Subject: Dual-arm wafer transfer robot for our new vacuum platform

Hello,

We build process tools for 300 mm wafers (SEMI M1). For the next platform we need a dual-arm transfer robot that stands in the floor of the central vacuum chamber and swaps finished wafers for fresh ones. We expect to buy 150 a year. Our aim is 25,000 euros each, without the controller, which we supply.

The chamber is fixed. The floor has a 260 mm hole, eight M8 threads on a 300 mm circle and two 5 mm dowels. The robot is lowered in through the hole. Below the floor you have 520 mm of depth, and cables may leave sideways there. Under that, 600 mm stay free for service. Six stations stand 60° apart, with the wafer's centre 700 mm from the robot's axis. Wafers pass through slits 336 wide and 50 high, 520 mm from the axis and centred on the wafer. The wafer's underside lies 439 mm above the floor. The load lock has a second shelf at 323 mm, with its own slit, and both its wafers should be fetched in one go. Under each wafer 12 mm are free, and a pick needs 10 mm of lift. While it turns, the robot with its wafers must stay within 380 mm of its axis.

An exchange at one station should take 10 s at most, and wafers must land within 0.2 mm. Touch only the rim and the outer 5 mm of the underside, and report whether a wafer is held. We want a million exchanges between overhauls.

The chamber runs at 1e-6 mbar with traces of process gas and is baked at 80 °C. No more than 24 V may enter it, and there is no compressed air. Drives must be serviceable from below without venting. Please stay under 60 kg.

Regards,
Platform engineering

The designer's answer:

**What the chamber dictates**

The two shelves are 116 mm apart, so the forks are too. Every station must be open to both forks, so the lift has to travel 116 mm plus the pick. I take 14 mm for the pick, which makes a stroke of 130 mm. The lower fork's ledges then run from 316 to 446 mm above the floor and the upper fork's from 432 to 562 mm. Both pass 439 with 7 mm to spare each way.

Air is the largest working load. It acts on the area inside the floor seal: π/4 × 271.3² mm² × 0.1013 N/mm² = 5.9 kN upward, against 0.5 kN of weight. The floor bolts therefore hold the robot down.

**Two wafers on one radial line**

Forks pointing opposite ways at one height would save most of the lift. But a folded hand has its wrist box 50 to 116 mm behind the axis, and the opposite wafer would cover 26 to 326 mm on that side. They collide. Such a robot would also need two visits to the load lock. So both forks point the same way, one above the other.

Stacking the arms on one axis fails on height. The turret's top is 136 mm above the floor and the lower fork is at 312, which leaves 176 mm. One arm takes 113 mm from turret to wrist hub, so two take 226. The shoulders therefore stand side by side, 130 mm apart. A C-shaped bracket carries the upper fork round the lower wafer, with its post 29 mm outside the wafer's edge.

**Reaching 700 mm and folding inside 380**

Each arm has two equal links of 170 mm. Belts turn the elbow back at twice the shoulder's angle (52:26 teeth) and the wrist at half the elbow's (18:36), so the hand runs straight with one motor. A motor at each joint would add weight at the tip and put drive power in the vacuum.

With the shoulder 78° past the cross line, the wrist is 2 × 170 × sin 78° = 333 mm out. The wafer's centre lies 371 mm further, so the reach is 704 mm. Folded 35° behind that line, the farthest point is the fork's tip corner at 338 mm.

**Keeping motors out of the vacuum**

Reach motors in the turret would shorten the drive train, but they would have to be vacuum-grade, with their power led across the turning joint. The price argues for standard servo motors in air. Three nested shafts carry the turn and both reaches up through magnetic fluid seals. Hollow 50:1 strain wave reducers sit on three decks, one above the other, with their motors beside them on belts. Motors in line would block the shafts that pass through.

Play matters here: 0.02 mm in a keyway at the turn shaft's 18 mm radius is 0.8 mm at the wafer. The hubs behind the reducers are slit collets under clamp rings, and the fixed arm pulleys sit on 1:12 cones.

In an 80 °C bake the aluminium frame outgrows the steel turn shaft by 12.8e-6 × 60 K × 197 mm = 0.15 mm. A diaphragm with a 0.8 mm web takes this up, so the main crossed roller bearing alone locates the shaft.

**Lifting against the atmosphere**

A sliding seal would carry room air into the chamber on every stroke, so the lift has an edge-welded bellows of 126/160 mm. It works between 182 and 52 mm long. On its mean diameter of 143 mm the air pushes up with 1.6 kN. A 400 W motor drives a 16 × 5 ball screw through 32:18 teeth: 1.27 N m × 1.78 × 2π/0.005 m × 0.88 = 2.5 kN. The screw can be driven back, so the motor has a brake. At 100 mm/s it turns at 2,130 rpm, within its 3,000.

**A thin hand that holds by the edge**

The fork is alumina, 3.4 mm thick. As a plain 385 mm cantilever it sags 0.3 mm under its own weight; in aluminium it would sag 1.1 mm. Four PEEK seats bring it to 6.4 mm, which leaves 2.8 mm above and below in the 12 mm gap.

With no air supply, a spring pushes the wafer against the tip seats. At 0.214 N/mm and 11.5 mm of compression it gives 2.5 N, or 19 m/s² on a 0.13 kg wafer. A small stepper gear motor on 12 V draws the pusher back through an eccentric. A vane over two optical sensors tells open, gripped and empty apart. The wires come up through a slip ring, a glass-sealed header and the hollow shafts.

**Making 150 a year**

At this volume casting moulds would not pay, and cast pores would trap gas. Frame, turret, links and most pulleys are turned or milled from 6061 stock; each link has one pocket open above and one open below, so it is milled from both sides. The three nested shafts are 17-4PH, turned and ground, because they carry the seals' magnetic flux. The can is rolled 304 sheet. The fork is fired, then ground and drilled from its ground slot, so that the seats keep their place.

Motors, reducers, ball screw, rails, bearings, belts, magnets, slip ring, header and connectors are bought.

**Putting it together**

1. Weld the bellows to its collar and end flange, and bolt it into the main flange.
2. Hang the top ring with posts, rails and carriage cheeks underneath.
3. Lower the nested spindle through the collar.
4. Fit the carriage top and the three drive decks from below. Shim and dowel each deck, then close its clamp ring last.
5. Fit the slip ring, then the base with the lift drive and connectors.
6. Fit the turret, then each link, open below until its belt is timed and tensioned.
7. Fit brackets, wrist boxes and forks. Slide the can on from below last.

**Check against the brief**

- Reach 700 mm: met, 704.
- Stations 60° apart: met, 370° of turn.
- Heights, both shelves, 10 mm pick: met, with at least 7 mm of travel below and above each level.
- Slit: met. At 700 mm reach only blade, seats and pusher nose are in it. They keep at least 11 mm above and below, and the wafer 18 mm a side.
- 12 mm under the wafer: 2.8 mm a side before droop. The whole arm's droop, estimated under 2 mm, is to be tested.
- Turning radius 380 mm: met, 338.
- Depth 520 mm: met, 465. Hole 260 mm: met, 258.4 over the can's screw heads.
- Floor threads: met, eight holes on 300 mm. The dowel holes lie on the same circle; the brief doesn't place them, so this is to be confirmed.
- Mass 60 kg: met on an estimate of 52; to be weighed.
- Exchange in 10 s: to be tested. Four reach moves of 113° at an average of 120°/s, two grips of 0.5 s and 1.4 s of lift make about 6 s.
- 0.2 mm placement: to be tested.
- Contact within 5 mm: met, 3.7 with the wafer against the tip seats.
- Report of a held wafer: met, by the vane: a wafer stops it 1.5 mm short of its empty end.
- Pressure and bake: leak rate and baked running to be tested. Such servo motors are usually rated for air at 40 °C, so how cool the fan keeps them in a bake must first be worked out.
- Process gas: not shown. Halogens would attack the bare aluminium and 17-4PH, so the buyer has to name the gases before the finishes are settled.
- 24 V and no compressed air: met, 12 V.
- Service from below: missed, for safety. Access is there: the can drops off without venting, and needs 461 mm of the free space beneath it. But the air still pushes the carriage up with 1.6 kN, and with the lift motor or its belt off, no brake holds it: it would shoot up and could crush a hand. Before release the robot must get a mechanical lock that holds the carriage to the frame at any height while the drives are open. It has to lead the 1.6 kN into the posts or the flange, not through the ball screw or the base plate, which come off with the lift drive. It must also bear the carriage's weight, in case the chamber is vented meanwhile. Its grip, and a place for it among the rails, cables and limit sensors, are still to be worked out. The model doesn't have this lock yet.
- A million exchanges: to be tested. The bellows is the weak spot: its outer welds bear an estimated 515 ± 165 MPa, and 515/1300 + 165/400 = 0.8 of what the aged steel should endure. That leaves out the welds' notch, and a factor of 1.5 for it on the alternating 165 MPa gives 1.0. The welded edge's endurance must be worked out; if it is too low, the bellows needs more folds and room for them.
- 25,000 euros: not costed. Standard motors in air and the absence of casting moulds serve it.

One more trade-off: at the upper hard stop the turn motor is 4 mm under the top ring, so only a short motor, 70 mm long, fits.

design.py (build123d, millimetres) builds the pieces and their assembly, and ends with product, the parts list, where each made piece names the folder of its shop programs. Its other words: bodies: what moves as one, the first standing still; joins: how the copies of a body hold; joints: a tree, each at 0 in the pose drawn; stops: copies that meet at the end of a range; couples: gears, screws, belts and cables; followers: pushed along until they touch; springs: their two ends; order: each copy with the way it comes from, and how far; show: about six seconds of the product at work; stands: false if it is held, hung or bolted down; mounted: what a wall, door or bench holds; yearly: how many are made in a year; spec: the ratings, loads, sizes and flows of such a product; turn: leaves its place by turning; drives: what moves each axis; tools: tool points with their payload; harnesses: wires and cables with their ends, holds and runs, cut to length; fills: oil, gas, sand, potting or vacuum in a vessel, not drawn; tolerances: datums, sizes and fits that matter, by piece. Part 1 of 7:

FILE: design.py
"""Dual-arm wafer transfer robot for vacuum: lift, turn, two belt-linked arms and two edge grippers."""

import functools
import math
from contextlib import contextmanager, nullcontext

from build123d import *


# Heights are above the bottom of the can; a pair is (underside, top). The forks point to -y.

# ---- Axes
LIFT_STROKE = 130  # one fork pitch and the pick stroke
TURN_RANGE = 185  # each way
LINK = 170  # both links of an arm
SHOULDER_X = 65
FOLD = 35  # the upper arms stand this far behind the line of the shoulders
SWING = 78  # each way from that line
GRIP_STROKE = 6
OVERTRAVEL, BUFFER_SQUEEZE = 1, (1.5, 4)  # of the lift, up to its buffers; then down and up until metal meets in the can

# ---- Flange, collar and can
FLANGE_D, FLANGE_Z = 320, (465, 475)
FLANGE_CIRCLE, FLANGE_HOLES, FLANGE_HOLE, FLANGE_START = 300, 8, 9, -3.5
FLANGE_BORE, FLANGE_UNDER, CHAMBER_DOWEL_DEPTH = 164, 461, 6
FLANGE_RECESS, COLLAR_SINK = 190, 11  # room for the carriage as it squeezes its buffer
EYE_THREAD = 10  # every second bolt hole passes an M8 bolt and is tapped for a lifting eye
CONE_D, CONE_TOP = 220, 487
CHAMBER_SEAL, DOVETAIL, DOVETAIL_VENT = (266, 5.3), (4.6, 4.1), 10  # O-ring on the chamber floor; mouth and depth of its 60 degree groove
COLLAR_D, COLLAR_Z = 196, (484, 521)
COLLAR_BORE, COLLAR_ROOM, COLLAR_ROOF, COLLAR_CIRCLE, COLLAR_THREAD, COLLAR_SEAL = 166, 184, 517, 177, 10, (185, 2.5)
CAN_D, CAN_T = 254, 0.8
WINDOW_W, WINDOW_Z = 116, (10, 52)  # before the connector panel

# ---- Frame
FRAME_D = CAN_D - 2 * CAN_T - 0.4
BASE_T = 10
RING_BORE, RING_Z, RING_CIRCLE = 228, (449, FLANGE_UNDER), 239
POST_X, POST_W, POST_SCREW_Y, RAIL_EDGE = (104, 120), 42, 13, 2.5  # the rail lies against an edge so high
DOWEL, DOWEL_SEAT, DOWEL_DEPTH, DOWEL_VENT = (5, 16), 4.97, 10, 2  # ISO 2338; it is driven so deep into a hole reamed under size
STAY_D, STAY_STUD, STAY_THREAD, STAY_FLATS = 12, 20, 12, (10, 14)  # flats: across and long
PANEL_Y, PANEL_W, PANEL_T, PANEL_FOOT, PANEL_SCREW_AT = 103, 140, 2, 18, (60, 92)
POWER_SOCKET_X, ENCODER_SOCKET_X, SIGNAL_SOCKET_X, SOCKET_Z = 2, -36, 40, 32
POWER_SOCKET_HOLES, ENCODER_SOCKET_HOLES = 24.6, 33.3
D_SUB_NOSE, D_SUB_BODY, D_SUB_CUT_OUT = (24.7, 7.9), (27.5, 10.7), (28.8, 11.4)  # IEC 60807, shell A
POWER_INSERT_D, POWER_INSERT_Z, BOND_GAP = 20, (-9, 4), 0.06
POWER_PIN_D, POWER_PIN_Z, POWER_CUP_D, POWER_CUP_DEPTH = 1.2, (-12, 11), 1.8, 2.4
BOARD_SIZE, BOARD_AT, BOARD_HOLES, BOARD_LIFT, BOARD_CORNER = (100, 56, 1.6), (0, 44), (90, 46), 6, 2
CELL_AT, CELL_PEGS = (-16, 0), 17  # the holder of the encoders' cell, on the board
BUFFER_D, BUFFER_H, BUFFER_STUD, TOP_BUFFER_Y, TOP_BUFFER_SINK = 20, 12, 7.5, -95, 7  # polyurethane, about 1500 N/mm
BUFFER_CUP, BUFFER_ROOM, BUFFER_FLOOR = 30, 23, 2  # the rim of a cup is the hard stop; room: for the buffer's bulge

# ---- Cooling: air enters high in the can's back, passes the motors and is blown out through the base plate
FAN = dict(size=40, thick=10, screws=32, hole=3.5, bore=37.4, hub=21, blades=7, strut=2)
FAN_AT, GRILLE_W, GRILLE = (10, -26), 6, [(-13.5, 22), (-4.5, 36), (4.5, 36), (13.5, 22)]  # place and length of each slot
INLET_SIZE, INLET_Z, INLET_ANGLES = (30, 4), 425, range(65, 116, 5)

# ---- Cable way: the motors' cables arch from the right post to the carriage, the signal cables from the left
CABLE_CLIP = dict(name="Cable clip", width=10, thick=1.2, bend=1, reach=8, m=4, screw=8)  # nylon P-clip; reach: from the bundle to the screw
WIRE_CLIP = dict(name="Wire clip", width=6, thick=0.4, bend=0.3, reach=5, m=3, screw=4)  # ETFE P-clip, for vacuum
CLIP_THREAD, PLATE_CLIP_THREAD, WIRE_CLIP_THREAD = 9.5, 6.5, 4.5
SIGNAL_BUNDLE, POWER_BUNDLE, BRANCH_BUNDLE, THICK_CABLE, THIN_CABLE, SPINDLE_BUNDLE, ARM_BUNDLE = 11, 10, 8, 5, 4, 3, 2  # the clips' sizes
JACKET_PAST = 10  # a cable's jacket ends so far past the middle of its last clip
POST_CLIP_X, POST_CLIP_Z, CHEEK_CLIP_Z, LIFT_ARCH = 116, (80, 200, 322), (105, 195, 262), 210
CLIP_STANDOFF, JACK_POST = dict(m=4, length=45, stud=8, flats=7, deep=8), dict(m=3, length=5, stud=6, flats=5.5, deep=3.5)
BASE_CLIP_AT, BRIDGE_CLIP_AT, EARTH_AT, EARTH_STUD, EARTH_RINGS = (98, -28), (-56, 40), (72, 78), 20, 1.6
WIRE_POST, WIRE_POST_Y, FLOOR_CLIP_Y = dict(m=3, length=50, stud=6, flats=5.5, deep=6), 30, 28  # in the turret
SHELF_W, SHELF_Y, SHELF_T, PLUG_AT = 28, (25, 66), 2, (6, 57)  # the arms' plugs lie on a shelf under the service lid
LINK_POST = dict(m=3, length=15, stud=6, flats=5.5, deep=6)
LINK_WIRE_Y, UPPER_CLIP_X, FORE_CLIP_X = -5, (92, 132), (55, 125)  # between the belt's strands: under a link's roof, then on a post near its floor
FOOT_GROOVE, WIRE_HOLE, C_FOOT_CLIPS, BLOCK_CLIP_X = (6, 5), 7, (45, 105), (45, 0)

# ---- Lift
RAIL_15 = dict(length=380, width=15, high=15, waist=11, pitch=60, holes=7, hole=4.5, head=7.5, sink=5.3,
               top=28, gap=4.3, block=(39.4, 34), over_caps=61.4, screws=(26, 26), thread=4, deep=5, nipple=24)
RAIL_MIDDLE, BLOCK_Z = 257, (120, 281)
SCREW_AT, SCREW_SHOULDER, SCREW_D, SCREW_LEAD, SCREW_THREAD = (-62.5, -70), 73, 16, 5, 370
JOURNAL, DRIVE_END, FREE_END = (12, 40), (10, 19), (8, 8)  # diameter and length
END_BEARING, CIRCLIP = (8, 16, 5), dict(groove=7.6, groove_w=0.9, thick=0.8, back=1.5, lug=3.2, lug_w=2.4, gap=1.8, hole=1.2)  # 688; DIN 471
END_PLATE_T, END_PLATE_W, END_PLATE_EAR, END_PLATE_SCREWS = 8, 21, 11, [(24.5, -15), (24.5, 15)]
NUT = dict(body=28, length=50, flange=48, flats=40, thick=10, circle=38)
SUPPORT = dict(square=44, flange=54, thick=10, circle=44, pilot=36, seat=17, inner=31, ring=19.8)  # FK12
LIFT_MOTOR_AT, LIFT_MOTOR_Z = (-0.5, -86), 46
SUPPORT_Z = SCREW_SHOULDER - 2 - SUPPORT["thick"]
BRIDGE_UNDER, LIFT_BELT_Z, LIFT_TEETH, BELT_TAKE_UP = 38, 24, (32, 18), 3
BRIDGE_X, BRIDGE_Y, BRIDGE_LEG, BRIDGE_BOSS = (-105, 48), (-119, -45), 14, (-37, -95)  # boss: its inner corner
BRIDGE_FEET, BRIDGE_FRONT_LEG = [(-98, -53), (41, -66), (41, -102)], ((-56, -36), -102)  # the leg's sides and its back
NUT_CHANNEL = (8.2, 1.5)  # width and depth; it keeps an M5 nut from turning
MOTOR_400 = dict(square=60, circle=70, hole=5.5, spigot=50, proud=3, flange=7.5, shaft=14, out=30, key=5, centre=5, length=136, encoder=56)
LIMIT_SIZE, LIMIT_X, LIMIT_LIFT, LIMIT_SENSOR_X = (24, 170, 1.6), 109, 3, 106  # the limit sensors' board, on the front of the right post
FORK_SENSOR = dict(body=(13, 6, 10.8), slot=5, floor=2.5, leads=(10, 2.54), lead=0.6, hole=0.8)
FLAG_T, FLAG_BLADE, FLAG_FOOT, FLAG_SCREW_Z, FLAG_SET = 2, (18, 10), 16, (CHEEK_CLIP_Z[1], 210), 3  # blade: reach and height; its slots let it be set so far

# ---- Carriage and rotary drives
CHEEK_T, CHEEK_W, DECK_T, DECK_SCREW_Y, DECK_DOWEL_Y, DECK_THREAD = 10, 96, 16, 38, 26, 12
CHEEK_WINDOWS, CHEEK_WINDOW_W, CHEEK_TAIL = [(140, 156), (190, 242)], 56, 28
CHEEK_X = POST_X[0] - RAIL_15["top"] - CHEEK_T  # inner face
DECK_SHIM = (92, 14, 0.5)  # its thickness is chosen at assembly, so that no deck pushes the rail blocks apart or pulls on its shaft
DECK_X, PULL_DOWEL = CHEEK_X - DECK_SHIM[2], (20, 3, 6)  # DIN 7979: length, and the thread that draws it out with its depth
CARRIAGE_TOP = FLANGE_UNDER - 1 - OVERTRAVEL - LIFT_STROKE
CHEEK_Z = (BASE_T + BUFFER_FLOOR + BUFFER_H + OVERTRAVEL, CARRIAGE_TOP - 1)
DECK_BACK, DECK_FRONT = 58, -52
MOTOR_100 = dict(square=40, circle=46, hole=4.5, spigot=30, proud=2.5, flange=5, shaft=8, out=25, key=3, centre=3, length=82, encoder=36)
MOTOR_200 = dict(square=60, circle=70, hole=5.5, spigot=50, proud=3, flange=6, shaft=14, out=30, key=5, centre=5, length=70, encoder=44)
REDUCER_25 = dict(flange=115, thick=9, circle=102, m=4, body=90, depth=27.5, out_z=21, length=55.5, bore=29, shaft=35,
                  out_d=76, out_circle=57, in_d=42, in_circle=35.5)
REDUCER_17 = dict(flange=84, thick=7, circle=74, m=3, body=64, depth=28.5, out_z=20, length=56.5, bore=19, shaft=24,
                  out_d=54, out_circle=40, in_d=32, in_circle=25.5)
REDUCER_RATIO, REDUCER_SCREWS = 50, 12
TURN_DECK, OUTER_DECK, INNER_DECK = 262, 178, 94  # top faces
MOTOR_X, MOTOR_Y, MOTOR_PLATE_T, MOTOR_PLATE_BACK, MOTOR_SLOT_X, MOTOR_SLOT_Y = 30, 79, 6, 22, 16, 51.5
DRIVE_TEETH, DRIVE_BELT_DROP = (36, 24), 36.5  # the belt's middle lies so far under the deck's top
TURN_MOTOR_Y, TURN_TEETH = 89, (36, 20)  # the turn motor stands in front, under the buffer's tongue: at the upper hard stop it is 4 under the top ring
TURN_PLATE_W, TURN_PLATE_STEP, TURN_SLOT_X = 70, 6, 28  # its plate steps down so far from the deck
TURN_DECK_CLIPS, TURN_DECK_CLIP_TURNS, CHEEK_INNER_CLIP_Z = [(14, 51), (40, -36)], (130, 180), 222  # they lead its cables forward under the deck
TURN_DIAPHRAGM = dict(outside=112, boss=66, thick=5, web=0.8, room=94, high=11, circle=103, screws=8)
TURN_HUB = dict(flange=4, high=18, spigot=1)
REACH_HUB = dict(flange=6, high=18, sink=3.2)
COLLET_WALL, COLLET_FINGERS, SLIT_W, RING_RELIEF = 2, 6, 3, (1, 3)  # a clamp ring is so much wider, and so far, at the fingers' roots
RING_W, RING_SCREW_L = {4: 9, 5: 12, 6: 14}, {4: 20, 5: 20, 6: 25}  # by the ring's screw

# ---- Spindle
BELLOWS_D, BELLOWS_FOLDS, BELLOWS_PLY, BELLOWS_FREE = (126, 160), 73, 0.18, 150  # shut it is 46 long, 1 less than at the upper hard stop
BELLOWS_HRC = 42  # aged after welding to 1300 MPa: under 1 bar and a full stroke the inner welds bear 380 +- 195 MPa, the outer ones 515 +- 165
BELLOWS_FLANGE_T, BELLOWS_PILOT = 6, 82
WELD_LIP, WELD_RELIEF = 0.5, 2  # the lip that an end diaphragm is welded to, and the groove behind it
BELLOWS_L = COLLAR_ROOF - CARRIAGE_TOP - BELLOWS_FLANGE_T
COLUMN_D, COLUMN_BORE, COLUMN_ROOM, COLUMN_Z = 120, 82, 108, (CARRIAGE_TOP + BELLOWS_FLANGE_T - 2, 485)
COLUMN_FOOT_CIRCLE, COLUMN_FOOT_SEAL = 94, (106, 2.5)
COLUMN_HEAD_CIRCLE, COLUMN_HEAD_SEAL = 110, (95, 2)
MAIN_BEARING, MAIN_BEARING_Z = dict(bore=60, outside=90, width=13, pitch=74.2, roller=4.9), 480
SEAL_HOUSING_TOP, HOUSING_GAP = 520, 0.3  # the gap at the column, and over the pole rings, leaves all the screws' force on the bearing, even on the narrowest
POLE_H, POLE_RELIEF, MAGNET_H, POLE_GAP, POLE_CORD = 8, 1, 4, 0.05, 1.5
MAGNETS = {"Turn": (84, 71), "Outer": (39, 31), "Inner": (21, 16)}  # outside and bore
SLEEVE_T, SLEEVE_LIP, SLEEVE_CORD, SLEEVE_GROOVE = 1.5, 0.7, 1, (1.3, 0.75)  # round the reach seals; groove: width and depth
POLE_TIPS, POLE_TIP_W, POLE_PITCH, POLE_TIP_H, CORD_GROOVE = 5, 0.5, 1.6, 0.8, 2
SEAL_H = 2 * POLE_H + MAGNET_H
TURN_SEAL, OUTER_SEAL, INNER_SEAL = (68, 84), (30, 42), (15, 24)  # shaft and bore
OUTER_BEARING_W, INNER_BEARING_W = 7, 5
TURN_SHAFT_D, TURN_SHAFT_TUBE, TURN_SHAFT_BORE, TURN_SHAFT_Z, TURN_SHAFT_SEAT, TURN_SHAFT_CIRCLE, TURN_SHAFT_THREAD = 36, 38, 27, (292, 526), 24, 55, 9.5
MAIN_THREAD_PITCH, MAIN_THREAD_Z, MAIN_RELIEF = 2, (462, 477), (57, 4)  # relief: diameter and width
OUTER_SHAFT_D, OUTER_SHAFT_BORE, OUTER_SHAFT_Z = 25, 18, (200, 561)
INNER_SHAFT_D, INNER_SHAFT_Z, WIRE_BORE = 15, (110, 581), 8
LINER, LONG_LINER = (WIRE_BORE + 0.1, 0.5), (WIRE_BORE - 0.2, 0.4)  # PTFE tube, outside and wall; it keeps the wires off the steel. The long one slips in
SHAFT_PLAY = 0.02  # a shaft is so much under the bores on it
SMALL_KEY = (3, 10)  # DIN 6885 A, width and length
CLAMPS = {"Turn": (TURN_SHAFT_D, 6), "Outer": (OUTER_SHAFT_D, 5), "Inner": (INNER_SHAFT_D, 5), "Pulley": (OUTER_SEAL[0], 4)}  # shaft and screw: 90, 44, 26 and 32 N m
TAPER, CONE_TIGHT = 12, 0.02  # 1 to 12 locks itself: pressed on so tight by 12 N m on its nut, a pulley holds 24 N m or more at whatever angle it is timed
INNER_NUT, STEM_NUT = (12, 1, 22, 5.4), (15, 1, 25, 6.5)  # self-locking: thread, pitch, outside and height
FEEDTHROUGH_D, FEEDTHROUGH_H, FEEDTHROUGH_SEAL, FEEDTHROUGH_SEAL_Z = 14, 12, (5.6, 1.5), 14
FEEDTHROUGH_THREAD, FEEDTHROUGH_FLATS = (10, 1, 7), (12, -6)  # diameter, pitch and length; across, and where they begin
FEEDTHROUGH_BORE, FEEDTHROUGH_ROOM = 3.8, (9, 9)  # the room of the solder joints: diameter and depth
HEADER = dict(flange=1, pilot=1.5, skirt=(12, 10, 6), glass=8, pin=0.6, pin_z=(-4.5, 3), key=2)  # glass-sealed pins; skirt: outside, bore and length
HEADER_PLUG_Z, HEADER_CUP = (-1.5, -7.5, -11, -13.5), 1  # face, back, end of the neck and of the solder cups; a cup's diameter
SLIP_BUSH, COUPLING, COUPLING_SLIT = (8, 6), (10, 33), 0.2  # outside and length of the two rubber tubes
SLIP_BAR_Z, SLIP_BAR_X, SLIP_SCREW_X, SLIP_ROTOR = (45, 48), 50, 10, (5, 30)
SLIP_DROP = 15  # the stator hangs so far under its bar, which leaves the rotor's leads long enough to solder
SLIP_RING_Z = SLIP_BAR_Z[0] - SLIP_DROP

# ---- Stepped column and turret
STEP_D, NECK_D, BEAD_D, STEP_Z = 212, 200, 208, (524, 564)
STEP_ROUND, NECK_BLEND, BEAD_ROUND = 10, 6, 3
TURRET_D, TURRET_TOP = 204, 601
TURRET_FLOOR, TURRET_ROOM, TURRET_LOBE, TURRET_PILOT = 537, 160, 57, (194, 3)
TURRET_SCREWS = (140, 104)  # under the shoulders
HATCH_W, HATCH_Y, HATCH_T, HATCH_SCREWS = 54, (0, 68), 3, [(-22.5, 20), (22.5, 20)]  # y: the middles of its round ends
HATCH_OPENING, SERVICE_SCREWS = (38, (-20, 78)), [(-9, 87), (9, 87)]  # the round lid at the back lifts out between the arms
WELL_D, WELL_SINK = 56, 7  # in the turret's floor, for the clamp ring, down to the heads of the turn shaft's screws
TURRET_TEETH, TURRET_BELT, OUTER_BELT_Z, INNER_BELT_Z = 30, 285, 554.5, 574
NUT_POCKET, PULLEY_OPENING = (32, 7.5), 51.5  # in the inner centre pulley; the roof lets a shoulder pulley through
TENSIONER_W, TENSIONER_T, TENSIONER_WEB, TENSIONER_TAIL, TENSIONER_SCREWS = 14, 12, 34, 47, (16, 40)  # guide and clamp screw; all lengths from the idler's axis
GUIDE_SCREW = dict(head=9, high=4, shoulder=5, length=6, m=4, thread=8, play=0.05)  # it holds the slide up and lets it run
TENSIONER_TRAVEL, JACK_SCREW, JACK_THREAD = (-2.5, 7), 16, 12  # tighter and slacker than drawn

# ---- Arms
SHOULDER_R, ELBOW_R, WRIST_R = 63, 43, 40
UPPER_Z, UPPER_CHAMFER = (617, 656), 5
FORE_Z, FORE_CHAMFER = (661, 699), 1.5
JOINT_GAP = 1
LINK_BODY, LINK_WALL, LINK_SCREW_INSET = 35, 8.5, 4.5  # the rest of a link's height is its under cover
COVER_SCREW_LINE, COVER_SCREWS, COVER_RIM, COVER_T, COVER_PROUD = (50, 43.5, 43), 14, 4.5, 2.5, 0.5  # line: two radii and their distance
CAP_D, CAP_T, CAP_CIRCLE, CAP_SCREWS = 83, 2.5, 75, 6
WRIST_HUB_D, WRIST_HUB_TOP = 74, 714
JOINT_BEARING = dict(bore=20, outside=70, width=12, pitch=41.5, roller=4.8)
JOINT_INNER_CIRCLE, JOINT_OUTER_CIRCLE, JOINT_SINK = 28, 57, 3.3
JOINT_SEAT, JOINT_ROOF, IDLER_ROOF, ARM_BELT_DROP = 9, 15, 11, 22.5  # under the top of the link that holds them
JOINT_PROUD = JOINT_BEARING["width"] - JOINT_SEAT
STOP_R, STOP_ANGLE, STOP_GROOVE, SWING_OVER = 42, 115, (6, 5.5), 1  # a pin in the turret ends a shoulder's swing in a groove so wide and deep
HUB_DOWEL_CIRCLE, FOOT_DOWEL_DEPTH = 44, 7
UPPER_FLOOR, FORE_FLOOR, FORE_ROOM = 619.5, 669, 66
UPPER_TEETH, UPPER_BELT, UPPER_IDLER_X = (52, 26), 540, 106
FORE_TEETH, FORE_BELT, FORE_IDLER_X = (18, 36), 480, 90
IDLER_D, IDLER_SLEEVE, IDLER_SCREWS = 22, 8, (-18, -27)
STEM_D, STEM_FOOT, STEM_CIRCLE = 16, (36, 6), 27  # the fixed hollow shafts; the elbow pulley turns a joint gap above the foot
STEM_THREAD, STEM_CHANNEL, PULLER_CIRCLE = 6.8, (7, 4.5), 44  # length; width and height; two screws push the large pulley off its cone
PLATE_SPLIT = 124  # the elbow plate stays on when the upper arm's plate comes off

# ---- Belts and pulleys: HTD 5M, with the tooth and the groove of JB/T 7512
PITCH, PITCH_LINE, BELT_BACK = 5, 0.57, 1.17
TOOTH_R, TOOTH_H, TOOTH_ROOT = 1.49, 2.06, 0.43  # the crown's radius, the height, and the fillet at the root
GROOVE_R, GROOVE_H, GROOVE_FLARE, GROOVE_TIP = 1.56, 2.16, 7, 0.48  # the floor's radius, the depth, degrees a flank, and the radius at the tips
RIM_T, RIM_H, RIM_NECK = 1.5, 2.2, 40  # in the turret a rim stands off the teeth, on a neck of that diameter
NARROW_BELT, NARROW_FACE, WIDE_BELT, WIDE_FACE = 9, 10, 15, 17  # belts, and the room between their rims; in the turret the rims stray up to 1 in height, cone included

# ---- Hand brackets
WRIST_Y = 2 * LINK * math.sin(math.radians(FOLD))
C_POST_X, C_Y, C_BEAM_Z, C_PAD_X = (-203, -179), (121, 171), (890, 924), -62
C_FOOT_TOP, C_TOE_X, C_FOOT_R, C_HUB_START = 727, -165, 28, 50
C_LID_X, C_LID_T, C_LID_SCREWS = -97, 2, (-52, 44)
C_CHANNEL, C_COVER_T, C_FOOT_SCREWS = (11, 14), 1, (130, 147)
C_CLIP_Z, C_CLIP_X, C_CLIP_ASIDE = (55, 160), (-150, -55), 2.2  # in the channel
BLOCK_X, BLOCK_Y, BLOCK_Z_ENDS, BLOCK_STEP_X, BLOCK_TOP = (-115, 90), (116, 177), (736, 728), (-58, -35), 823
BLOCK_CHAMFER = 2
BLOCK_WALL, BLOCK_FRONT, BLOCK_COVER_T = 8, 10, 2
BLOCK_FOOT_SCREWS, BLOCK_WIRE_Y = [(14, 134), (14, 164), (76, 134)], 150
BLOCK_LID_X, BLOCK_LID_Y, BLOCK_LID_T, BLOCK_DOME = (-26, 80), (146, 177), 3, (28, 4)
HUB_SCREW_Z = 722.5

# ---- Wrist box and fork: from the middle of the box's front face, at the fork's underside
HAND_Y, FORK_Z, FORK_PITCH = 50, 777, 116
BOX_W, BOX_L, BOX_Z, BOX_R, LID_T = 102, 66, (-1, 32), 5, 3
LID_SCREWS = [(-45, 6), (0, 6), (45, 6), (-45, 56), (45, 56)]
FORK_L, FORK_T, FORK_ROOT_W, FORK_W, FORK_TAPER, TANG_W = 385, 3.4, 104, 96, 150, 80
SLOT_W, SLOT_Y, GAP_W, GAP_Y = 38, (-186, -6), 43, -230
WAFER_D, WAFER_Y, SEAT_PLAY, LEDGE_W, LEDGE_H, SEAT_H = 300, -226, 1.4, 3, 0.6, 3  # SEMI M1 wafer, 300 mm
SEAT_X, REAR_SEAT_Y, SEAT_SCREW_X, TIP_SCREW_Y, REAR_SCREW_Y = (22, 48), -56, (29, 41), -380, -66
SEAT_LEAD = (1.6, 20)  # height, and degrees from upright
FORK_PIN, FORK_PINS = (3, 8), [(0, 13), (0, 57)]  # ISO 2338, in a hole and a slot of the fork
FORK_SLOT_END, FORK_SLOT_STOCK = (5, 52), 0.3  # diameter and place of the hole where the grinding wheel runs out; stock a side
ROOT_SCREW, CLAMP_T = (37, -21), 4
FORK_PAD_T, FORK_WASHER = 0.5, (7, 3.2, 1)  # they spread the clamp's load on the ceramic
CLAMP_SCREWS = [(x, y) for x in (-28, 28) for y in (18, 52)]
PUSHER_W, PUSHER_Y, PUSHER_Z, NOSE_W, NOSE_H = 32, (-30, -14), (-2, 26), 22, 6.5
ROLLER, ROLLER_Z, ROLLER_PROUD, GRIP_SPARE = (3, 10, 4), 2.4, 0.4, 1.5  # bore, outside and width; the stroke that is left with a wafer gripped
ROD_D, ROD_Z, BUSH_D, BUSH_HEAD = 6, 21, 10, (16, 8)
BUSH_TIGHT, BUSH_BORE, BUSH_CLIP_Y = 0.08, 6.2, 11.2  # the bush is pressed in, and has a circlip behind the wall
BUSH_CIRCLIP = dict(groove=8.6, groove_w=1.1, thick=1, back=1.7, lug=3.3, lug_w=2.4, gap=1.8, hole=1.2)  # DIN 471
ROD_STUD, ROD_RELIEF, ROD_NECK, ROD_NECK_BACK = 6, (2.9, 1.3), (5, 3.15), 5  # diameter and width; the pusher's set screw stands in the neck
BOX_FLOOR, BOX_ROOM_Y, BOX_WIRE_X, BOX_WIRE_Z = 9, (11, 59), -23, 16
BOX_SCREW_X, BOX_SCREW_Z, BOX_SCREW_GRIP = 31, (13, 26), 14  # grip: of the C-bracket's front wall
LEVEL_SCREWS, LEVEL_SCREW_L = [(-22, 6), (22, 6)], 10  # they bear on the box's back and lift the fork's tip
RAIL_7 = dict(length=40, width=7, high=4.8, waist=5.8, pitch=15, holes=3, hole=2.4, head=4.2, sink=2.3,
              top=8, gap=1.5, block=(13.5, 17), over_caps=22.5, screws=(8, 12), thread=2, deep=2.5)
GRIP_RAIL_Y, GRIP_BLOCK_Y, SLIDE_Y, SLIDE_T = 36.5, 38, (24, 46), 8
VANE_X, VANE_Y, VANE_T = -19, (38, 46), 2  # of the slide, over the sensors
SPRING_D, SPRING_WIRE, SPRING_COILS, SPRING_FREE, SPRING_Y = 5, 0.5, 28, 42, (36, 62)
SPRING_PIN, SPRING_PIN_Y = (3, 24), 33  # keeps the spring straight
CAM_D, CAM_W, CAM_AT, GRIP_MOTOR_X, MOUNT_T = 12, 5, (14.5, 24, 19.5), 19, 2.5
GRIP_MOTOR, BOX_CLIP_AT = (15, 24), (-11.5, 18.5)  # diameter and length with its gearhead
MOUNT_SCREWS, SENSOR_SCREWS, SENSOR_AT, SENSOR_SIZE = [(23, 38.5), (28.5, 38.5)], [(-35, 26), (-35, 42)], (-26, 34), (26, 26, 1.6)

# ---- Screws
CLEARANCE = {1.6: 1.8, 2: 2.4, 3: 3.4, 4: 4.5, 5: 5.5, 6: 6.6}
COARSE = {1.6: 0.35, 2: 0.4, 3: 0.5, 4: 0.7, 5: 0.8, 6: 1, 10: 1.5}
CAP_HEAD = {1.6: (3, 1.5), 2: (3.8, 1.5), 3: (5.5, 2.5), 4: (7, 3), 5: (8.5, 4), 6: (10, 5)}  # head and key
BUTTON_HEAD = {3: (5.7, 2), 4: (7.6, 2.5)}
VENT_BORE = {2: 0.5, 3: 0.8, 4: 1, 5: 1.2, 6: 1.5}
SUNK_KEY = {2: 1.3, 3: 2, 4: 2.5}
COUNTERBORE = {2: 4.2, 3: 5.8, 4: 7.5, 5: 9.5, 6: 11}
SINK = {3: 4.5, 4: 4.4, 5: 6, 6: 6.5}  # the usual depth of a counterbore

LOW = (Align.CENTER, Align.CENTER, Align.MIN)
HIGH = (Align.CENTER, Align.CENTER, Align.MAX)
FLIP = Rot(180, 0, 0)
TO_RIGHT, TO_LEFT, TO_BACK, TO_FRONT = Rot(0, 90, 0), Rot(0, -90, 0), Rot(-90, 0, 0), Rot(90, 0, 0)  # where z then points
CUT = Mode.SUBTRACT


# ======== Patterns and features

def circle(d, count, start=0):
    return [(d / 2 * math.cos(a), d / 2 * math.sin(a)) for a in (math.radians(start + 360 * k / count) for k in range(count))]


def bearing_to(start, end):
    return math.degrees(math.atan2(end[1] - start[1], end[0] - start[0]))


def corners(x, y):
    return [(u * x / 2, v * y / 2) for u in (-1, 1) for v in (-1, 1)]


def about(centre, points):
    return [(centre[0] + x, centre[1] + y) for x, y in points]


def above(points, z):
    """Mouths of holes, or seats of screws, on a face that looks up."""
    return [Pos(x, y, z) for x, y in points]


def below(points, z):
    return [Pos(x, y, z) * FLIP for x, y in points]


def radial(d, angles, z):
    return [Rot(0, 0, a) * Pos(d / 2, 0, z) * TO_RIGHT for a in angles]


def both_edges(x, width, heights):
    """On the front and the back of an upright that serves either side of the robot."""
    return [Pos(x, y, z) * way for y, way in zip(span(width), (TO_FRONT, TO_BACK)) for z in heights]


def within(frame, places):
    return [frame * place for place in places]


def turned(profile, zero=0, mode=Mode.ADD):
    """Revolves (diameter, height) about z; a third size is the radius of that corner. The height zero becomes z = 0."""
    with BuildSketch(Plane.XZ, mode=Mode.PRIVATE) as section:
        Polygon(*[(d / 2, z - zero) for d, z, *_ in profile], align=None)
        for d, z, r in (corner for corner in profile if len(corner) > 2):
            fillet(section.vertices().sort_by_distance((d / 2, z - zero))[0], r)
    revolve(section.sketch, Axis.Z, mode=mode)


def disc(d, z0, z1, at=(0, 0), mode=Mode.ADD):
    with Locations((*at, z0)):
        Cylinder(d / 2, z1 - z0, align=LOW, mode=mode)


def slab(outline, z0, z1, mode=Mode.ADD):
    extrude(outline.moved(Pos(0, 0, z0)), z1 - z0, dir=(0, 0, 1), mode=mode)


def upright(outline, y0, y1, mode=Mode.ADD):
    """An outline in x and z, drawn along y."""
    extrude(outline.moved(Pos(0, y0, 0) * TO_FRONT), y1 - y0, dir=(0, 1, 0), mode=mode)


def oblong(x, y, r=0):
    with BuildSketch(mode=Mode.PRIVATE) as outline:
        with Locations((sum(x) / 2, sum(y) / 2)):
            Rectangle(x[1] - x[0], y[1] - y[0])
        if r:
            fillet(outline.vertices(), r)
    return outline.sketch


def figure(points, r=0):
    with BuildSketch(mode=Mode.PRIVATE) as outline:
        Polygon(*points, align=None)
        if r:
            fillet(outline.vertices(), r)
    return outline.sketch


def angle_section(x, y, t):
    """Sheet bent square over a radius t; its outer faces lie along +x and +y."""
    with BuildSketch(mode=Mode.PRIVATE) as outline:
        Polygon((0, 0), (x, 0), (x, t), (t, t), (t, y), (0, y), align=None)
        for corner, r in ((0, 2 * t), (t, t)):
            fillet(outline.vertices().sort_by_distance((corner, corner))[0], r)
    return outline.sketch


def slots(points, length, width, angle=0):
    with BuildSketch(mode=Mode.PRIVATE) as outline:
        with Locations(*points):
            SlotCenterToCenter(length, width, rotation=angle)
    return outline.sketch


def bar(x, y, z, r=0, mode=Mode.ADD):
    slab(oblong(x, y, r), *z, mode=mode)


def span(width, middle=0):
    return (middle - width / 2, middle + width / 2)


def teardrop_line(r0, r1, length):
    """Round two circles, at the origin and at x = length, from the far end of the first."""
    s = (r0 - r1) / length
    c = math.sqrt(1 - s * s)
    a, b = (r0 * s, r0 * c), (length + r1 * s, r1 * c)
    a2, b2, q = (a[0], -a[1]), (b[0], -b[1]), r0 * math.sqrt(0.5)
    return Wire([Edge.make_three_point_arc((-r0, 0), (-q, -q), a2), Edge.make_line(a2, b2), Edge.make_three_point_arc(b2, (length + r1, 0), b),
                 Edge.make_line(b, a), Edge.make_three_point_arc(a, (-q, q), (-r0, 0))])


def teardrop(r0, r1, length, grow=0):
    return Face(teardrop_line(r0 + grow, r1 + grow, length))


def drill(mouths, d, depth):
    with Locations(*mouths):
        Cylinder(d / 2, depth, align=HIGH, mode=CUT)


def tap(mouths, m, depth):
    """A blind thread; its core hole runs two pitches further."""
    with BuildPart(mode=Mode.PRIVATE) as hole:
        core, end = m - COARSE[m], -depth - 2 * COARSE[m]
        turned([(0, 0), (m, 0), (m, -depth), (core, -depth), (core, end), (0, end - 0.3 * core)])
    with Locations(*mouths):
        add(hole.part, mode=CUT)


def clear(mouths, m, depth, sink=0):
    """A screw's clearance hole, counterbored if sink is given."""
    with Locations(*mouths):
        Cylinder(CLEARANCE[m] / 2, depth, align=HIGH, mode=CUT)
        if sink:
            Cylinder(COUNTERBORE[m] / 2, sink, align=HIGH, mode=CUT)


def countersink(mouths, m, depth):
    with Locations(*mouths):
        Cylinder(CLEARANCE[m] / 2, depth, align=HIGH, mode=CUT)
        Cone(m / 2, 1.12 * m, 0.62 * m, align=HIGH, mode=CUT)


def over_dowels(spots, depth, vented_to=0):
    """A hole and a slot from z = 0, which go over a pair of dowels whatever their distance strays. In the vacuum, both are vented."""
    d = DOWEL[0] + SHAFT_PLAY
    drill(below(spots[:1], 0), d, depth)
    slab(slots(spots[1:], 1, d, bearing_to(*spots)), 0, depth, CUT)
    if vented_to:
        drill(below(spots, 0), DOWEL_VENT, vented_to)


def sunk(mouths, depth):
    return [mouth * Pos(0, 0, -depth) for mouth in mouths]


def groove_section(seal, z):
    """Of a groove in the face z that squeezes the O-ring by 22 %."""
    bore, cord = seal
    floor = z - 0.78 * cord
    return [(bore, z), (bore + 2.7 * cord, z), (bore + 2.7 * cord, floor), (bore, floor)]


def seal_groove(seal, z):
    turned(groove_section(seal, z), mode=CUT)


def key_place(shaft, key, z):
    """A parallel key lies on the shaft's +x side, 0.6 of its height deep."""
    return Pos(shaft / 2 - 0.6 * key[0], 0, z) * TO_RIGHT


def key_seat(shaft, key, z):
    add(make_key(*key).moved(key_place(shaft, key, z)), mode=CUT)


def keyway_floor(d, width):
    return d / 2 + 0.4 * width + 0.2


def keyed_bore(d, width, z0, z1):
    disc(d, z0, z1, mode=CUT)
    bar((0, keyway_floor(d, width)), span(width), (z0, z1), mode=CUT)


def collet(shaft, z0, z1):
    """Fingers that a clamp ring closes on a shaft."""
    disc(shaft + 2 * COLLET_WALL, z0, z1)
    with Locations((0, 0, z0)), PolarLocations(shaft / 2, COLLET_FINGERS):
        Box(3 * COLLET_WALL, SLIT_W, z1 - z0, align=LOW, mode=CUT)


def cone_end(d, seat, nut_z, top, nut):
    """The outline of a shaft's end: a cone from the diameter d at the height seat, a relief, and the thread of its nut."""
    m, pitch = nut[:2]
    run_out, relief = nut_z - 2 * pitch, m - 1.5 * pitch
    return [(d, seat), (d - (run_out - seat) / TAPER, run_out), (relief, run_out), (relief, nut_z), (m, nut_z), (m, top - 0.6), (m - 1.2, top)]


def cone_bore(d, z0, z1):
    turned([(0, z0), (d - CONE_TIGHT, z0), (d - CONE_TIGHT - (z1 - z0) / TAPER, z1), (0, z1)], mode=CUT)


def tapped(m, mouths, depth, pitch=None, male=False):
    """The threads of a piece, as product lists them."""
    return [{"male": male, "d": m, "pitch": pitch or COARSE[m], "from": point(mouth), "to": point(mouth * Pos(0, 0, -depth))} for mouth in mouths]


def point(place):
    return [round(v, 3) for v in place.position]


COLUMN_FOOT_SCREWS = circle(COLUMN_FOOT_CIRCLE, 8)
COLUMN_HEAD_SCREWS = circle(COLUMN_HEAD_CIRCLE, 8)
TURN_SHAFT_SCREWS = circle(TURN_SHAFT_CIRCLE, 6, 30)
NUT_SCREWS = circle(NUT["circle"], 4, 45)
NUT_OIL_HOLE = radial(NUT["flange"], [180], -NUT["thick"] / 2)
SUPPORT_SCREWS = circle(SUPPORT["circle"], 4, 45)
LIFT_MOTOR_SCREWS = circle(MOTOR_400["circle"], 4, 45)
DRIVE_MOTOR_SCREWS = circle(MOTOR_100["circle"], 4, 45)
TURN_MOTOR_SCREWS = circle(MOTOR_200["circle"], 4, 45)
DIAPHRAGM_SCREWS = circle(TURN_DIAPHRAGM["circle"], TURN_DIAPHRAGM["screws"])
SLIP_BAR_SCREWS = circle(2 * SLIP_BAR_X, 2)
SLIP_RING_SCREWS, SLIP_BAR_CLIP = circle(2 * SLIP_SCREW_X, 2), [(-30, -2)]
GRIP_MOTOR_SCREWS = circle(9, 2)
POWER_CONTACTS, SIGNAL_CONTACTS = [(0, 0), *circle(8, 6), *circle(15.5, 10)], [(0, 0), *circle(5.5, 7, 116)]
HEADER_PINS = circle(2.2, 3) + circle(6, 9, 20)
ENCODER_CONTACTS = [(2.29 * (k - (n - 1) / 2), y) for n, y in ((9, 2), (9, 0), (8, -2)) for k in range(n)]


# ======== Belts and pulleys

def pitch_r(teeth):
    return teeth * PITCH / (2 * math.pi)


def tip_r(teeth):
    return pitch_r(teeth) - PITCH_LINE


def toothed(teeth, face, rims, phase=0):
    """Teeth about z = 0, a groove at the angle phase, and a rim below (-1), above (1) or both."""
    (x0, y0, _), (x1, y1, _) = (Vector(x, GROOVE_R).rotate(Axis.Z, GROOVE_FLARE) for x in (0, GROOVE_H))
    with BuildSketch(mode=Mode.PRIVATE) as groove:
        with BuildLine():
            ThreePointArc((x0, y0), (-GROOVE_R, 0), (x0, -y0))
            Polyline((x0, -y0), (x1, -y1), (x1, y1), (x0, y0))
        make_face()
    with BuildSketch(mode=Mode.PRIVATE) as wheel:
        Circle(tip_r(teeth))
        with PolarLocations(tip_r(teeth) - GROOVE_H + GROOVE_R, teeth):
            add(groove.sketch, mode=CUT)
        fillet([v for v in wheel.vertices() if math.hypot(v.X, v.Y) > tip_r(teeth) - 0.1], GROOVE_TIP)
    necked = face == WIDE_FACE
    slab(wheel.sketch.rotate(Axis.Z, phase), *span(WIDE_BELT if necked else face))
    if necked:
        disc(RIM_NECK, *span(face))
    for side in rims:
        disc(2 * (tip_r(teeth) + RIM_H), *span(RIM_T, side * (face + RIM_T) / 2))


def belt_legs(wheels):
    """The pitch line, anticlockwise round wheels (x, y, radius; negative on the belt's back): (length, point at s along and h outside it)."""
    normals = []
    for (x0, y0, r0), (x1, y1, r1) in zip(wheels, wheels[1:] + wheels[:1]):
        normals.append(math.atan2(y1 - y0, x1 - x0) - math.acos((r0 - r1) / math.hypot(x1 - x0, y1 - y0)))
    legs = []
    for k, (x, y, r) in enumerate(wheels):
        on, off, (x1, y1, r1) = normals[k - 1], normals[k], wheels[(k + 1) % len(wheels)]

        def wrap(s, h, x=x, y=y, r=r, a=on):
            return (x + (r + h) * math.cos(a + s / r), y + (r + h) * math.sin(a + s / r))

        def run(s, h, x=x, y=y, r=r, a=off):
            return (x + (r + h) * math.cos(a) - s * math.sin(a), y + (r + h) * math.sin(a) + s * math.cos(a))

        legs.append((abs(r) * (math.copysign(1, r) * (off - on) % math.tau), wrap))
        legs.append((math.sqrt((x1 - x) ** 2 + (y1 - y) ** 2 - (r - r1) ** 2), run))
    return legs


def belt_length(wheels):
    return sum(length for length, _ in belt_legs(wheels))


def mesh_angle(wheels, k, first=0):
    """The way from the middle of wheel k to one of the belt's teeth, of which the first lies so far along."""
    legs, length = belt_legs(wheels), belt_length(wheels)
    x, y = legs[2 * k][1]((first - sum(leg for leg, _ in legs[:2 * k])) % (length / round(length / PITCH)), 0)
    return math.degrees(math.atan2(y - wheels[k][1], x - wheels[k][0]))


def two_wheels(teeth, second):
    return [(0, 0, pitch_r(teeth[0])), (*second, pitch_r(teeth[1]))]


def idled_wheels(teeth, centres, length, idler_x):
    """Root pulley, tip pulley, and the idler where it takes up a belt of that length."""
    y0, y1 = 0, 2 * IDLER_D
    for _ in range(30):
        y = (y0 + y1) / 2
        wheels = two_wheels(teeth, (centres, 0)) + [(idler_x, y, -IDLER_D / 2 - BELT_BACK)]
        y0, y1 = (y, y1) if belt_length(wheels) > length else (y0, y)
    return wheels


UPPER_WHEELS = idled_wheels(UPPER_TEETH, LINK, UPPER_BELT, UPPER_IDLER_X)
FORE_WHEELS = idled_wheels(FORE_TEETH, LINK, FORE_BELT, FORE_IDLER_X)
TURRET_WHEELS = idled_wheels((TURRET_TEETH, TURRET_TEETH), SHOULDER_X, TURRET_BELT, SHOULDER_X / 2)
TURRET_TOOTH = pitch_r(TURRET_TEETH) * math.radians(180 - mesh_angle(TURRET_WHEELS, 0))  # a tooth lies in the centre pulley's groove at 180 degrees
DRIVE_WHEELS = two_wheels(DRIVE_TEETH, (math.hypot(MOTOR_X, MOTOR_Y), 0))
TURN_WHEELS = two_wheels(TURN_TEETH, (TURN_MOTOR_Y, 0))
LIFT_WHEELS = two_wheels(LIFT_TEETH, (math.dist(SCREW_AT, LIFT_MOTOR_AT), 0))


def make_belt(wheels, width, first=0):
    legs, length = belt_legs(wheels), belt_length(wheels)
    count = round(length / PITCH)

    def spot(s, h):
        s %= length
        for leg, where in legs:
            if s <= leg + 1e-9:
                return where(s, h)
            s -= leg

    drop, between = TOOTH_H - TOOTH_R - TOOTH_ROOT, TOOTH_R + TOOTH_ROOT  # from the middle of a root fillet to that of the crown
    root, share, corner = math.sqrt(between ** 2 - drop ** 2), TOOTH_ROOT / between, TOOTH_ROOT * math.sqrt(0.5)
    flank = [(root, 0), (root - corner, TOOTH_ROOT - corner), (root - share * root, TOOTH_ROOT + share * drop)]
    tooth = [(-u, h) for u, h in flank] + [(0, TOOTH_H)] + flank[::-1]
    teeth = [[spot(first + k * length / count + u, 0.02 - PITCH_LINE - h) for u, h in tooth] for k in range(count)]
    inside = Wire([edge for this, following in zip(teeth, teeth[1:] + teeth[:1])
                   for edge in (*(Edge.make_three_point_arc(*this[k:k + 3]) for k in (0, 2, 4)), Edge.make_line(this[-1], following[0]))])
    back = Wire([Edge.make_line(where(0, BELT_BACK), where(leg, BELT_BACK)) if k % 2 else
                 Edge.make_three_point_arc(*(where(s, BELT_BACK) for s in (0, leg / 2, leg))) for k, (leg, where) in enumerate(legs)])
    with BuildPart() as belt:
        slab(Face(back, [inside]), *span(width))
    return belt.part


# ======== Bought parts

def hex_socket(flats, top, depth):
    slab(figure(circle(flats / math.cos(math.pi / 6), 6)), top - depth, top, mode=CUT)


@functools.cache
def make_screw(name):
    """A screw by its standard and size, as "ISO4762 M3x8" or "ISO4762 M3x8 vented"."""
    standard, size, *vented = name.split()
    m, length = (float(v) for v in size[1:].split("x"))
    tip = [(m, 0.12 * m - length), (0.76 * m, -length), (0, -length)]
    with BuildPart() as screw:
        if standard == "ISO4762":
            head, key = CAP_HEAD[m]
            turned([(0, m), (0.9 * head, m), (head, 0.9 * m), (head, 0), (m, 0), *tip])
            hex_socket(key, m, 0.55 * m)
        elif standard == "ISO7380":
            head, key = BUTTON_HEAD[m]
            turned([(0, 0.55 * m), (0.45 * head, 0.55 * m), (0.9 * head, 0.22 * m), (head, 0.08 * m), (head, 0), (m, 0), *tip])
            hex_socket(key, 0.55 * m, 0.35 * m)
        elif standard == "ISO10642":
            turned([(0, 0), (2.24 * m, 0), (m, -0.62 * m), *tip])
            hex_socket(SUNK_KEY[m], 0, 0.44 * m)
        else:
            turned([(0, 0), (m, 0), *tip])
            hex_socket(m / 2, 0, m / 2)
        if vented:
            Hole(VENT_BORE[m] / 2)
    return screw.part


def make_tube(outside, bore, length):
    with BuildPart() as tube:
        turned([(bore, 0), (outside, 0), (outside, length), (bore, length)])
    return tube.part


def make_dowel(d, length):
    with BuildPart() as pin:
        disc(d, 0, length)
        chamfer(pin.edges().filter_by(GeomType.CIRCLE), 0.1 * d)
    return pin.part


def make_pull_dowel():
    length, m, deep = PULL_DOWEL
    with BuildPart() as pin:
        add(make_dowel(DOWEL[0], length))
        drill([Pos(0, 0, length)], m, deep)
    return pin.part


def make_guide_screw():
    """z = 0 is the end of its shoulder."""
    head, shoulder, length, m, thread = (GUIDE_SCREW[size] for size in ("head", "shoulder", "length", "m", "thread"))
    top = length + GUIDE_SCREW["high"]
    with BuildPart() as screw:
        turned([(0, top), (head - 0.8, top), (head, top - 0.4), (head, length), (shoulder, length), (shoulder, 0), (m, 0), (m, 0.5 - thread), (m - 1, -thread), (0, -thread)])
        hex_socket(2.5, top, 2.5)
    return screw.part


def clip_arm(d, size=WIRE_CLIP):
    """From a P-clip's screw to the middle of its bundle."""
    return d / 2 + size["reach"]


def make_p_clip(d, size):
    """The bundle runs along y; the screw stands at the origin."""
    w, t = size["width"], size["thick"]
    r, bend, leg = (d + t) / 2, size["bend"] + t / 2, 1.5 * t + 0.2
    x, z = -clip_arm(d, size), r + t / 2
    fall = math.degrees(math.asin((z - leg - bend) / (r + bend)))
    knee = x + (r + bend) * math.cos(math.radians(fall))
    with BuildPart() as clip:
        with BuildLine(Plane.XZ) as band:
            Line((w / 2, t / 2), (x, t / 2))
            CenterArc((x, z), r, -90, -270 - fall)
            CenterArc((knee, leg + bend), bend, 180 - fall, 90 + fall)
            Line((knee, leg), (w / 2, leg))
        with BuildSketch(Plane((w / 2, 0, t / 2), (0, 1, 0), (-1, 0, 0))):
            Rectangle(w, t)
        sweep(path=band.line)
        Hole(0.55 * size["m"])
        fillet(clip.edges().filter_by(Axis.Z).group_by(Axis.X)[-1], 0.4 * w)
    return clip.part


def make_standoff(size):
    m, top, end, flats = size["m"], size["length"], -size["stud"], size["flats"]
    core, neck, edge = m - 1.3 * COARSE[m], -1.5 * COARSE[m], 0.08 * flats
    with BuildPart() as standoff:
        with BuildSketch():
            RegularPolygon(flats / 2, 6, major_radius=False, rotation=30)
        extrude(amount=top)
        turned([(0, 0), (1.02 * flats, 0), (1.18 * flats, edge), (1.18 * flats, top - edge), (1.02 * flats, top), (0, top)], mode=Mode.INTERSECT)
        turned([(0, 0), (core, 0), (core, neck), (m, neck), (m, end + 0.65 * COARSE[m]), (core, end), (0, end)])
        drill([Pos(0, 0, top)], m, size["deep"])
    return standoff.part


def make_grease_nipple():
    with BuildPart() as nipple:
        with BuildSketch():
            RegularPolygon(3.5, 6, major_radius=False, rotation=30)
        extrude(amount=3)
        turned([(0, -5.5), (4.8, -5.5), (6, -4.9), (6, 3), (4.9, 4.4), (4.9, 5.8), (6.5, 6.8), (6.5, 7.9), (3.2, 10.5), (2, 10.5), (2, 10), (0, 10)])
        disc(2.5, -5.5, 3, mode=CUT)
    return nipple.part


def make_o_ring(bore, cord):
    with BuildPart() as ring:
        Torus((bore + cord) / 2, cord / 2)
    return ring.part


def make_key(width, length):
    with BuildPart(mode=Mode.PRIVATE) as key:
        with BuildSketch():
            SlotOverall(length, width)
        extrude(amount=width)
    return key.part


def make_nut(thread, flats, high):
    edge = 0.06 * flats
    with BuildPart() as nut:
        with BuildSketch():
            RegularPolygon(flats / 2, 6, major_radius=False)
        extrude(amount=high)
        turned([(thread, 0), (0.99 * flats, 0), (1.17 * flats, edge), (1.17 * flats, high - edge), (0.99 * flats, high), (thread, high)], mode=Mode.INTERSECT)
    return nut.part


def make_lock_nut(thread, outside, face, width, slot):
    with BuildPart() as nut:
        turned([(thread, 0), (face, 0), (outside, (outside - face) / 2), (outside, width), (thread, width)])
        with PolarLocations(outside / 2, 3, 60):
            Box(4, slot, width, align=LOW, mode=CUT)
        drill(radial(outside, (0, 120, 240), 0.62 * width), slot, 1)
    return nut.part


def make_slotted_nut(thread, _, outside, high):
    with BuildPart() as nut:
        turned([(thread, 0), (outside - 4, 0), (outside, 1.2), (outside, high), (thread, high)])
        with PolarLocations(outside / 2, 4):
            Box(3.6, 4, high, align=LOW, mode=CUT)
    return nut.part


def make_circlip(size):
    r, aside = size["groove"] / 2, (size["gap"] + size["lug_w"]) / 2
    with BuildPart() as ring:
        with BuildSketch():
            with Locations((0, 0.2 * size["back"])):
                Circle(r + 0.8 * size["back"])
            add(oblong(span(2 * aside + size["lug_w"]), (0.4 - r - size["lug"], 0), 1))
            Circle(r, mode=CUT)
            add(oblong(span(size["gap"]), (-3 * r, 0)), mode=CUT)
            with Locations(*((x, -r - 0.4 * size["lug"]) for x in (-aside, aside))):
                Circle(size["hole"] / 2, mode=CUT)
        extrude(amount=size["thick"])
    return ring.part

def make_buffer():
    with BuildPart() as buffer:
        turned([(0, -BUFFER_STUD), (4, -BUFFER_STUD), (4, 0), (BUFFER_D, 0), (BUFFER_D, BUFFER_H - 1), (BUFFER_D - 2, BUFFER_H), (0, BUFFER_H)])
    return buffer.part


def make_roller_outer_ring(size, bolted=False):
    p, h, w = size["pitch"] + 0.5, size["roller"] * 0.707, size["width"]
    with BuildPart() as ring:
        turned([(p, 0), (size["outside"] - 1, 0), (size["outside"], 0.5), (size["outside"], w - 0.5), (size["outside"] - 1, w), (p, w),
                (p, w / 2 + h), (p + 2 * h, w / 2), (p, w / 2 - h)])
        if bolted:
            with Locations(*above(circle(JOINT_OUTER_CIRCLE, 6), w)):
                CounterBoreHole(CLEARANCE[3] / 2, 3.25, JOINT_SINK)
    return ring.part


def make_roller_inner_ring(size, bolted=False):
    """The row of crossed rollers is one ridge on this ring."""
    p, h, w = size["pitch"], size["roller"] * 0.707, size["width"]
    with BuildPart() as ring:
        turned([(size["bore"], 0.5), (size["bore"] + 1, 0), (p - 0.5, 0), (p - 0.5, w / 2 - h), (p, w / 2 - h), (p + 2 * h, w / 2), (p, w / 2 + h),
                (p - 0.5, w / 2 + h), (p - 0.5, w), (size["bore"] + 1, w), (size["bore"], w - 0.5)])
        if bolted:
            drill(above(circle(JOINT_INNER_CIRCLE, 6), w), 3, w)
    return ring.part


def make_ball_ring(bore, outside, width, inner):
    """One ring of a deep groove bearing; balls and shields go with the outer one."""
    split = bore + 0.32 * (outside - bore)
    return make_tube(split, bore, width) if inner else make_tube(outside, split + 0.1, width)


def rail_section(size, length, play, mode):
    w, n, h = size["width"] / 2 + play, size["waist"] / 2 + play, size["high"]
    half = [(w, -play), (w, 0.45 * h), (n, 0.58 * h), (n, 0.68 * h), (w, 0.8 * h), (w, 0.95 * h + play), (w - 0.05 * h, h + play)]
    extrude(figure(half + [(-y, z) for y, z in half[::-1]]).moved(Plane.YZ.location), length / 2, both=True, mode=mode)


def rail_holes(size):
    return [((k - (size["holes"] - 1) / 2) * size["pitch"], 0) for k in range(size["holes"])]


def make_rail(size):
    with BuildPart() as rail:
        rail_section(size, size["length"], 0, Mode.ADD)
        with Locations(*above(rail_holes(size), size["high"])):
            CounterBoreHole(size["hole"] / 2, size["head"] / 2, size["sink"])
    return rail.part


def make_rail_block(size):
    length, width = size["block"]
    with BuildPart() as block:
        bar(span(length), span(width), (size["gap"], size["top"]))
        bar(span(size["over_caps"]), span(0.97 * width), (size["gap"], 0.96 * size["top"]))  # end caps
        rail_section(size, size["over_caps"], 0.15, CUT)
        if "nipple" in size:
            with Locations(Pos(-size["over_caps"] / 2, 0, size["nipple"]) * TO_LEFT):
                Cylinder(2.9, 2, align=LOW)
                Cone(1.9, 1.3, 5.3, align=LOW)
        drill(above(corners(*size["screws"]), size["top"]), size["thread"], size["deep"])
    return block.part


def make_ball_screw():
    (journal, jl), (end, el), (free, fl) = JOURNAL, DRIVE_END, FREE_END
    groove, top = SCREW_THREAD + END_BEARING[2], SCREW_THREAD + fl
    with BuildPart() as screw:
        turned([(0, -jl - el), (end - 1, -jl - el), (end, 0.5 - jl - el), (end, -jl), (journal, -jl), (journal, 0), (SCREW_D, 0),
                (SCREW_D, SCREW_THREAD - 6), (SCREW_D - 3, SCREW_THREAD - 4), (SCREW_D - 3, SCREW_THREAD - 0.3), (free + 2.4, SCREW_THREAD - 0.3),
                (free + 2.4, SCREW_THREAD), (free, SCREW_THREAD), (free, groove), (CIRCLIP["groove"], groove),
                (CIRCLIP["groove"], groove + CIRCLIP["groove_w"]), (free, groove + CIRCLIP["groove_w"]), (free, top - 0.5), (free - 1, top), (0, top)])
        key_seat(end, SMALL_KEY, LIFT_BELT_Z - SCREW_SHOULDER)
    return screw.part


def make_ball_nut():
    with BuildPart() as nut:
        disc(NUT["flange"], -NUT["thick"], 0)
        Box(NUT["flange"], NUT["flats"], NUT["thick"], align=HIGH, mode=Mode.INTERSECT)
        clear(above(NUT_SCREWS, 0), 5, NUT["thick"])
        disc(NUT["body"], 0, NUT["length"] - NUT["thick"])
        Hole(SCREW_D / 2 + 0.02)
        drill(NUT_OIL_HOLE, 6, 6.5)
        drill(NUT_OIL_HOLE, 2.5, NUT["flange"] / 2)
    return nut.part


def make_screw_support():
    """The pilot begins 2 under z = 0, the end of the inner ring; the flange lies below it."""
    seat = -2 - SUPPORT["seat"]
    with BuildPart() as housing:
        disc(SUPPORT["flange"], seat - SUPPORT["thick"], seat)
        bar(span(SUPPORT["square"]), span(SUPPORT["square"]), (seat - SUPPORT["thick"], seat), mode=Mode.INTERSECT)
        clear(above(SUPPORT_SCREWS, seat), 4, SUPPORT["thick"])
        disc(SUPPORT["pilot"], seat, -2)
        Hole(SUPPORT["ring"] / 2 + 0.05)
    return housing.part


def make_screw_support_inner_ring():
    with BuildPart() as ring:
        disc(SUPPORT["ring"], -SUPPORT["inner"], 0)
        Hole(JOURNAL[0] / 2)
    return ring.part


def motor_outlets(size):
    """Of the power and the encoder lead, behind the flange."""
    return -0.55 * size["length"], 0.45 * size["encoder"] - size["length"]
